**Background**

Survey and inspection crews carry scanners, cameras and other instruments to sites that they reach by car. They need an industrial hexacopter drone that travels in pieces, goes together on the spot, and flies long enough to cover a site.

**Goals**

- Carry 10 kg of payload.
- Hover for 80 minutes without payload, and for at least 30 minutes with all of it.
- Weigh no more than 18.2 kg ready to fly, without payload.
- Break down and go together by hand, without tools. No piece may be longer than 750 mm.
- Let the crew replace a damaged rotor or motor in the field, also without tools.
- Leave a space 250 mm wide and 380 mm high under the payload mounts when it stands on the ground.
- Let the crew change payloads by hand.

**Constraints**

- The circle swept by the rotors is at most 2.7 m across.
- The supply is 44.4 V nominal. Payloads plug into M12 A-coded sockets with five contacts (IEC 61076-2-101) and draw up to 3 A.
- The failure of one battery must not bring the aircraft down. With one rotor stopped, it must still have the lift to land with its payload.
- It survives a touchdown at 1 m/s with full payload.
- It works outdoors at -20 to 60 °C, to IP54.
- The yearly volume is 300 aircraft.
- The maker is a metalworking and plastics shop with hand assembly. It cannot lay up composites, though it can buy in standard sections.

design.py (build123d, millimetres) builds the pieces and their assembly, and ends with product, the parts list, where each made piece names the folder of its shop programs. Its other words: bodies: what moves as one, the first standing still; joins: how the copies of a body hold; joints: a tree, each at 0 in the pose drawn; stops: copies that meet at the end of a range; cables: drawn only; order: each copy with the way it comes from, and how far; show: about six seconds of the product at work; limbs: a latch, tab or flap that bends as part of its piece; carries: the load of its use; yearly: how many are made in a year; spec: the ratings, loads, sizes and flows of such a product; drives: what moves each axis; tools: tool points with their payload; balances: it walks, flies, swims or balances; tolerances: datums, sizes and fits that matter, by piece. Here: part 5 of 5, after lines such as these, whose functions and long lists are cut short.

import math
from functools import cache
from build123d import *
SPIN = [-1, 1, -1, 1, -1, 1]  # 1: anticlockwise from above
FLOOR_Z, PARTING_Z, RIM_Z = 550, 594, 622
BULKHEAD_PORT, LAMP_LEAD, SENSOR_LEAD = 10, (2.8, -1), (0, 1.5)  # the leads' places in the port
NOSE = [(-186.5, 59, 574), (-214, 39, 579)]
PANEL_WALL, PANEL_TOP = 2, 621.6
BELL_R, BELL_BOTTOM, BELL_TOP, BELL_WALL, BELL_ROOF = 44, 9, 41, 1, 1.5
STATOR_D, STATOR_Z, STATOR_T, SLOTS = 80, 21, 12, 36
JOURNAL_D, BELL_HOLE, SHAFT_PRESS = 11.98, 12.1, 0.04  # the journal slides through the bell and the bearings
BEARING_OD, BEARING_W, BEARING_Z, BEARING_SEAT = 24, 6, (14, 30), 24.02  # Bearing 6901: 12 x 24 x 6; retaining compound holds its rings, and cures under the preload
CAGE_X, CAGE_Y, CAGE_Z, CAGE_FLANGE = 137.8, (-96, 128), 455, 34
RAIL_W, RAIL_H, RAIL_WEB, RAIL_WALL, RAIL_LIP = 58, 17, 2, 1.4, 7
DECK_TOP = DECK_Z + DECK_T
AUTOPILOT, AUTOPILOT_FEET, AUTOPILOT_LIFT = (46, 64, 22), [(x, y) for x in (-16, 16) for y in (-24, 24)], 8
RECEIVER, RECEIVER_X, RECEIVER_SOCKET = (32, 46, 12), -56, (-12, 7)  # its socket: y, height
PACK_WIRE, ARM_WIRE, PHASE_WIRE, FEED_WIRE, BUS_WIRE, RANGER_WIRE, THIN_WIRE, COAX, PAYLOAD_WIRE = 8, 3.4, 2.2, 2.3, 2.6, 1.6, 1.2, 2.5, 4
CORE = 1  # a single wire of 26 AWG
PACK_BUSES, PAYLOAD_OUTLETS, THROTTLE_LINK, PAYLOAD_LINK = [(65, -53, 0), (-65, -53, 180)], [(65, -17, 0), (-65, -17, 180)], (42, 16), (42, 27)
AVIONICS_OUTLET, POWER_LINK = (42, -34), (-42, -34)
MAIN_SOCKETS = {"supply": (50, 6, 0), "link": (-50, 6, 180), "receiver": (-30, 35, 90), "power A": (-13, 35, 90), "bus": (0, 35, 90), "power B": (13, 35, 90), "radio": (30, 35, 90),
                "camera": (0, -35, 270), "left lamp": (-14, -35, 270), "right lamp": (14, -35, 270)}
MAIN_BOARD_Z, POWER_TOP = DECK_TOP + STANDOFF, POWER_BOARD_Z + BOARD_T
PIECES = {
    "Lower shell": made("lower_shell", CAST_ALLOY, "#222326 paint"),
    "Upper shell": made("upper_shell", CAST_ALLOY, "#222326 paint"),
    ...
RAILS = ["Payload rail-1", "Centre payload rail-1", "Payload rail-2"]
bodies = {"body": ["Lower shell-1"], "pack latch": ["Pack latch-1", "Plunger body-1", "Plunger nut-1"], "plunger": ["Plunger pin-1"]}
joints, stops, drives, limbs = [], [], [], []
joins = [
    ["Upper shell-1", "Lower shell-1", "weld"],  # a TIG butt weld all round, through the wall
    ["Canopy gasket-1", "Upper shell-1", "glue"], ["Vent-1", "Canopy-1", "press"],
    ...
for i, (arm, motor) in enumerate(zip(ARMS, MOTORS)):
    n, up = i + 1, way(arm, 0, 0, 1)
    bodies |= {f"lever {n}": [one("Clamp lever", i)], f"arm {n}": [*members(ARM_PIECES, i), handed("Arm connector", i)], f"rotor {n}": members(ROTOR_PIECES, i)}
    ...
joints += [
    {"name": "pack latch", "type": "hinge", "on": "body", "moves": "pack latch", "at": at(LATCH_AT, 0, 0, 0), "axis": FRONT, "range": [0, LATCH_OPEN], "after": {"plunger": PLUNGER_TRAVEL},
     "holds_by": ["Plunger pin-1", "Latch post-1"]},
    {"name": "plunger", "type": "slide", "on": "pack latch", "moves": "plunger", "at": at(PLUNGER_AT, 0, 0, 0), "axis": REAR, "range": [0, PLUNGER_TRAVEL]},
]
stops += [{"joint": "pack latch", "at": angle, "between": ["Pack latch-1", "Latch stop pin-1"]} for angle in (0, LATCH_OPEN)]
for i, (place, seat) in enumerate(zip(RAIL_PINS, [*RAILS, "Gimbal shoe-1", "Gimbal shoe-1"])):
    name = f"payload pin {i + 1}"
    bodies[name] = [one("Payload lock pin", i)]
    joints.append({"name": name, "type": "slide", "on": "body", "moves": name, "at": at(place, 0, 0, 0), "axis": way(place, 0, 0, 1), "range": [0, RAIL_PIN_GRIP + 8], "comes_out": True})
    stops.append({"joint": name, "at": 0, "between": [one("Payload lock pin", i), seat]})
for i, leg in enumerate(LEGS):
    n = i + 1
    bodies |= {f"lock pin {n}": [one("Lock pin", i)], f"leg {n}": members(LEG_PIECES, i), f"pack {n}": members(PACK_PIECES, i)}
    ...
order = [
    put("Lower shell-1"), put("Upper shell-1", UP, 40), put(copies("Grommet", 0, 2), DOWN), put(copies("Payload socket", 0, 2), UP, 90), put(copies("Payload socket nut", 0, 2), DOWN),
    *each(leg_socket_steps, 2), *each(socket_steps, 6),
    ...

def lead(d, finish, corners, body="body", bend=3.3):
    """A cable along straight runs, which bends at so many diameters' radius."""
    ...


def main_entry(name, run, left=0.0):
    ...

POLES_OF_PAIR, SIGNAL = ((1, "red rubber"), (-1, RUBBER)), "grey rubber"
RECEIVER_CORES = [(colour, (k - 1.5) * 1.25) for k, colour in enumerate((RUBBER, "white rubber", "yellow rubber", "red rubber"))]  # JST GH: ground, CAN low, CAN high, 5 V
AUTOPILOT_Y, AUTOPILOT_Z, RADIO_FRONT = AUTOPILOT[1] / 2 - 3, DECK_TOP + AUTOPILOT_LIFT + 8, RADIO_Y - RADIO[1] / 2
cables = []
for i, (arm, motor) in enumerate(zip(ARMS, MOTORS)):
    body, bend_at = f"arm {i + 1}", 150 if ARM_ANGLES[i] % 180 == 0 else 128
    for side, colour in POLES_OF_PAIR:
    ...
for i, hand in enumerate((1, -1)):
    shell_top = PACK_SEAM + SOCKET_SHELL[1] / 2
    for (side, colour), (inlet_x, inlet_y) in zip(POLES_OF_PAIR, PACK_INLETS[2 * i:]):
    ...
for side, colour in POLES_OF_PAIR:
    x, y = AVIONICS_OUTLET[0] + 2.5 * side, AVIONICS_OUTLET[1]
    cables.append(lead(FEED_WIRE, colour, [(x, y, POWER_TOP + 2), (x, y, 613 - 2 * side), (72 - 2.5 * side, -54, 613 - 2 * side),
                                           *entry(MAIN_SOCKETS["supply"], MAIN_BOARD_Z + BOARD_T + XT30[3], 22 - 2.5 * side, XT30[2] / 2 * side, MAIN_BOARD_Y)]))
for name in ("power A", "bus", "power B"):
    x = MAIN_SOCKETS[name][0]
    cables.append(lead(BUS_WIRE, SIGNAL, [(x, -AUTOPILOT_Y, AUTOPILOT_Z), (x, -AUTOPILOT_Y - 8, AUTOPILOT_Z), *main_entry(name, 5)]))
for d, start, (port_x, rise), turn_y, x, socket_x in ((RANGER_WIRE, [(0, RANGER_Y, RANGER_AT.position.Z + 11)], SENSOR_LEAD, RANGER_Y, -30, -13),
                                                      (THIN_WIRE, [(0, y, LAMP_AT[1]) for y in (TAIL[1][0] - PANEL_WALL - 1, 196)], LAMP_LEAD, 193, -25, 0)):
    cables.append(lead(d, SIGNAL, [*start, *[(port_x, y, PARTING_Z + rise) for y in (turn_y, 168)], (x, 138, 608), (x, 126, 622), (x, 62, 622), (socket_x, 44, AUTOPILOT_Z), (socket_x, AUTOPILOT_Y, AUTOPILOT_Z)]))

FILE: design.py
cables += [
    lead(3.2, SIGNAL, [(*POWER_LINK, POWER_TOP + 2), (*POWER_LINK, 613), (-74, -54, 613), *main_entry("link", 24)]),
    lead(3.2, SIGNAL, [(*THROTTLE_LINK, POWER_TOP + 2), (*THROTTLE_LINK, AUTOPILOT_Z), (AUTOPILOT[0] / 2 - 3, THROTTLE_LINK[1], AUTOPILOT_Z)]),
    lead(BUS_WIRE, SIGNAL, [(*PAYLOAD_LINK, POWER_TOP + 2), (*PAYLOAD_LINK, 578), (51, 12, 590), (51, 12, AUTOPILOT_Z), (36, 0, AUTOPILOT_Z), (AUTOPILOT[0] / 2 - 3, 0, AUTOPILOT_Z)]),
    *[lead(CORE, colour, [*[(x, RECEIVER_SOCKET[0] + left, DECK_TOP + RECEIVER_SOCKET[1]) for x in (RECEIVER_X + RECEIVER[0] / 2 - 3, MAIN_SOCKETS["receiver"][0] + left)], *main_entry("receiver", 12, -left)])
      for colour, left in RECEIVER_CORES],
    lead(3.2, SIGNAL, [(MAIN_SOCKETS["radio"][0], RADIO_FRONT, DECK_TOP + 10), *main_entry("radio", 20)]),
    lead(BUS_WIRE, SIGNAL, [(13, AUTOPILOT_Y, AUTOPILOT_Z), (13, 42, AUTOPILOT_Z), (13, 54, DECK_TOP + 10), (13, RADIO_FRONT, DECK_TOP + 10)]),
    lead(BUS_WIRE, SIGNAL, [*[(0, y, PARTING_Z + SENSOR_LEAD[1]) for y in (NOSE[1][0] + PANEL_WALL + 15, -166)], *main_entry("camera", 19)]),
]


def turns(count):
    return {f"rotor {i + 1}": 360 * count * spin for i, spin in enumerate(SPIN)}


def folded(angle):
    return {f"blade {i + 1}{end}": angle * sign for i in range(6) for end, sign in (("a", 1), ("b", -1))}


product = {
    "name": "Industrial hexacopter drone",
    "yearly": 300,
    "pieces": PIECES,
    "bodies": bodies,
    "joins": joins,
    "joints": joints,
    "stops": stops,
    "limbs": limbs,
    "drives": drives,
    "balances": True,
    "tools": [{"on": "Centre payload rail-1", "at": [0, 0, CAGE_Z - RAIL_H], "payload_kg": 10}],
    "carries": [{"on": RAILS, "newtons": 98}],
    "cables": cables,
    "order": order,
    "tolerances": {
        "Rotor shaft": {"features": [{"at": [JOURNAL_D / 2, 0, STATOR_Z], "size": "js6"}, {"at": [(BELL_HOLE + SHAFT_PRESS) / 2, 0, BELL_TOP + 1], "size": "js6"}]},
        "Rotor bell": {"features": [{"at": [BELL_HOLE / 2, 0, BELL_TOP + 1], "size": "JS6"}]},
        "Stator carrier": {"features": [{"at": [BEARING_SEAT / 2, 0, z + BEARING_W / 2], "size": "H7"} for z in BEARING_Z]},
    },
    "show": [{"move": folded(90), "seconds": 0.8}, {"move": folded(0), "seconds": 0.8}, {"light": True, "seconds": 0.3}, {"move": turns(1), "seconds": 1.2}, {"move": turns(8), "seconds": 3, "steady": True}],
    "spec": {"grams": 18200, "volts": 44.4, "watts": 1450, "run_hours": 1.33, "ip": 54, "use": "drone, outdoor", "celsius": [-20, 60], "rpm": 2400},  # power and hours: hovering empty; rpm: hovering loaded
}
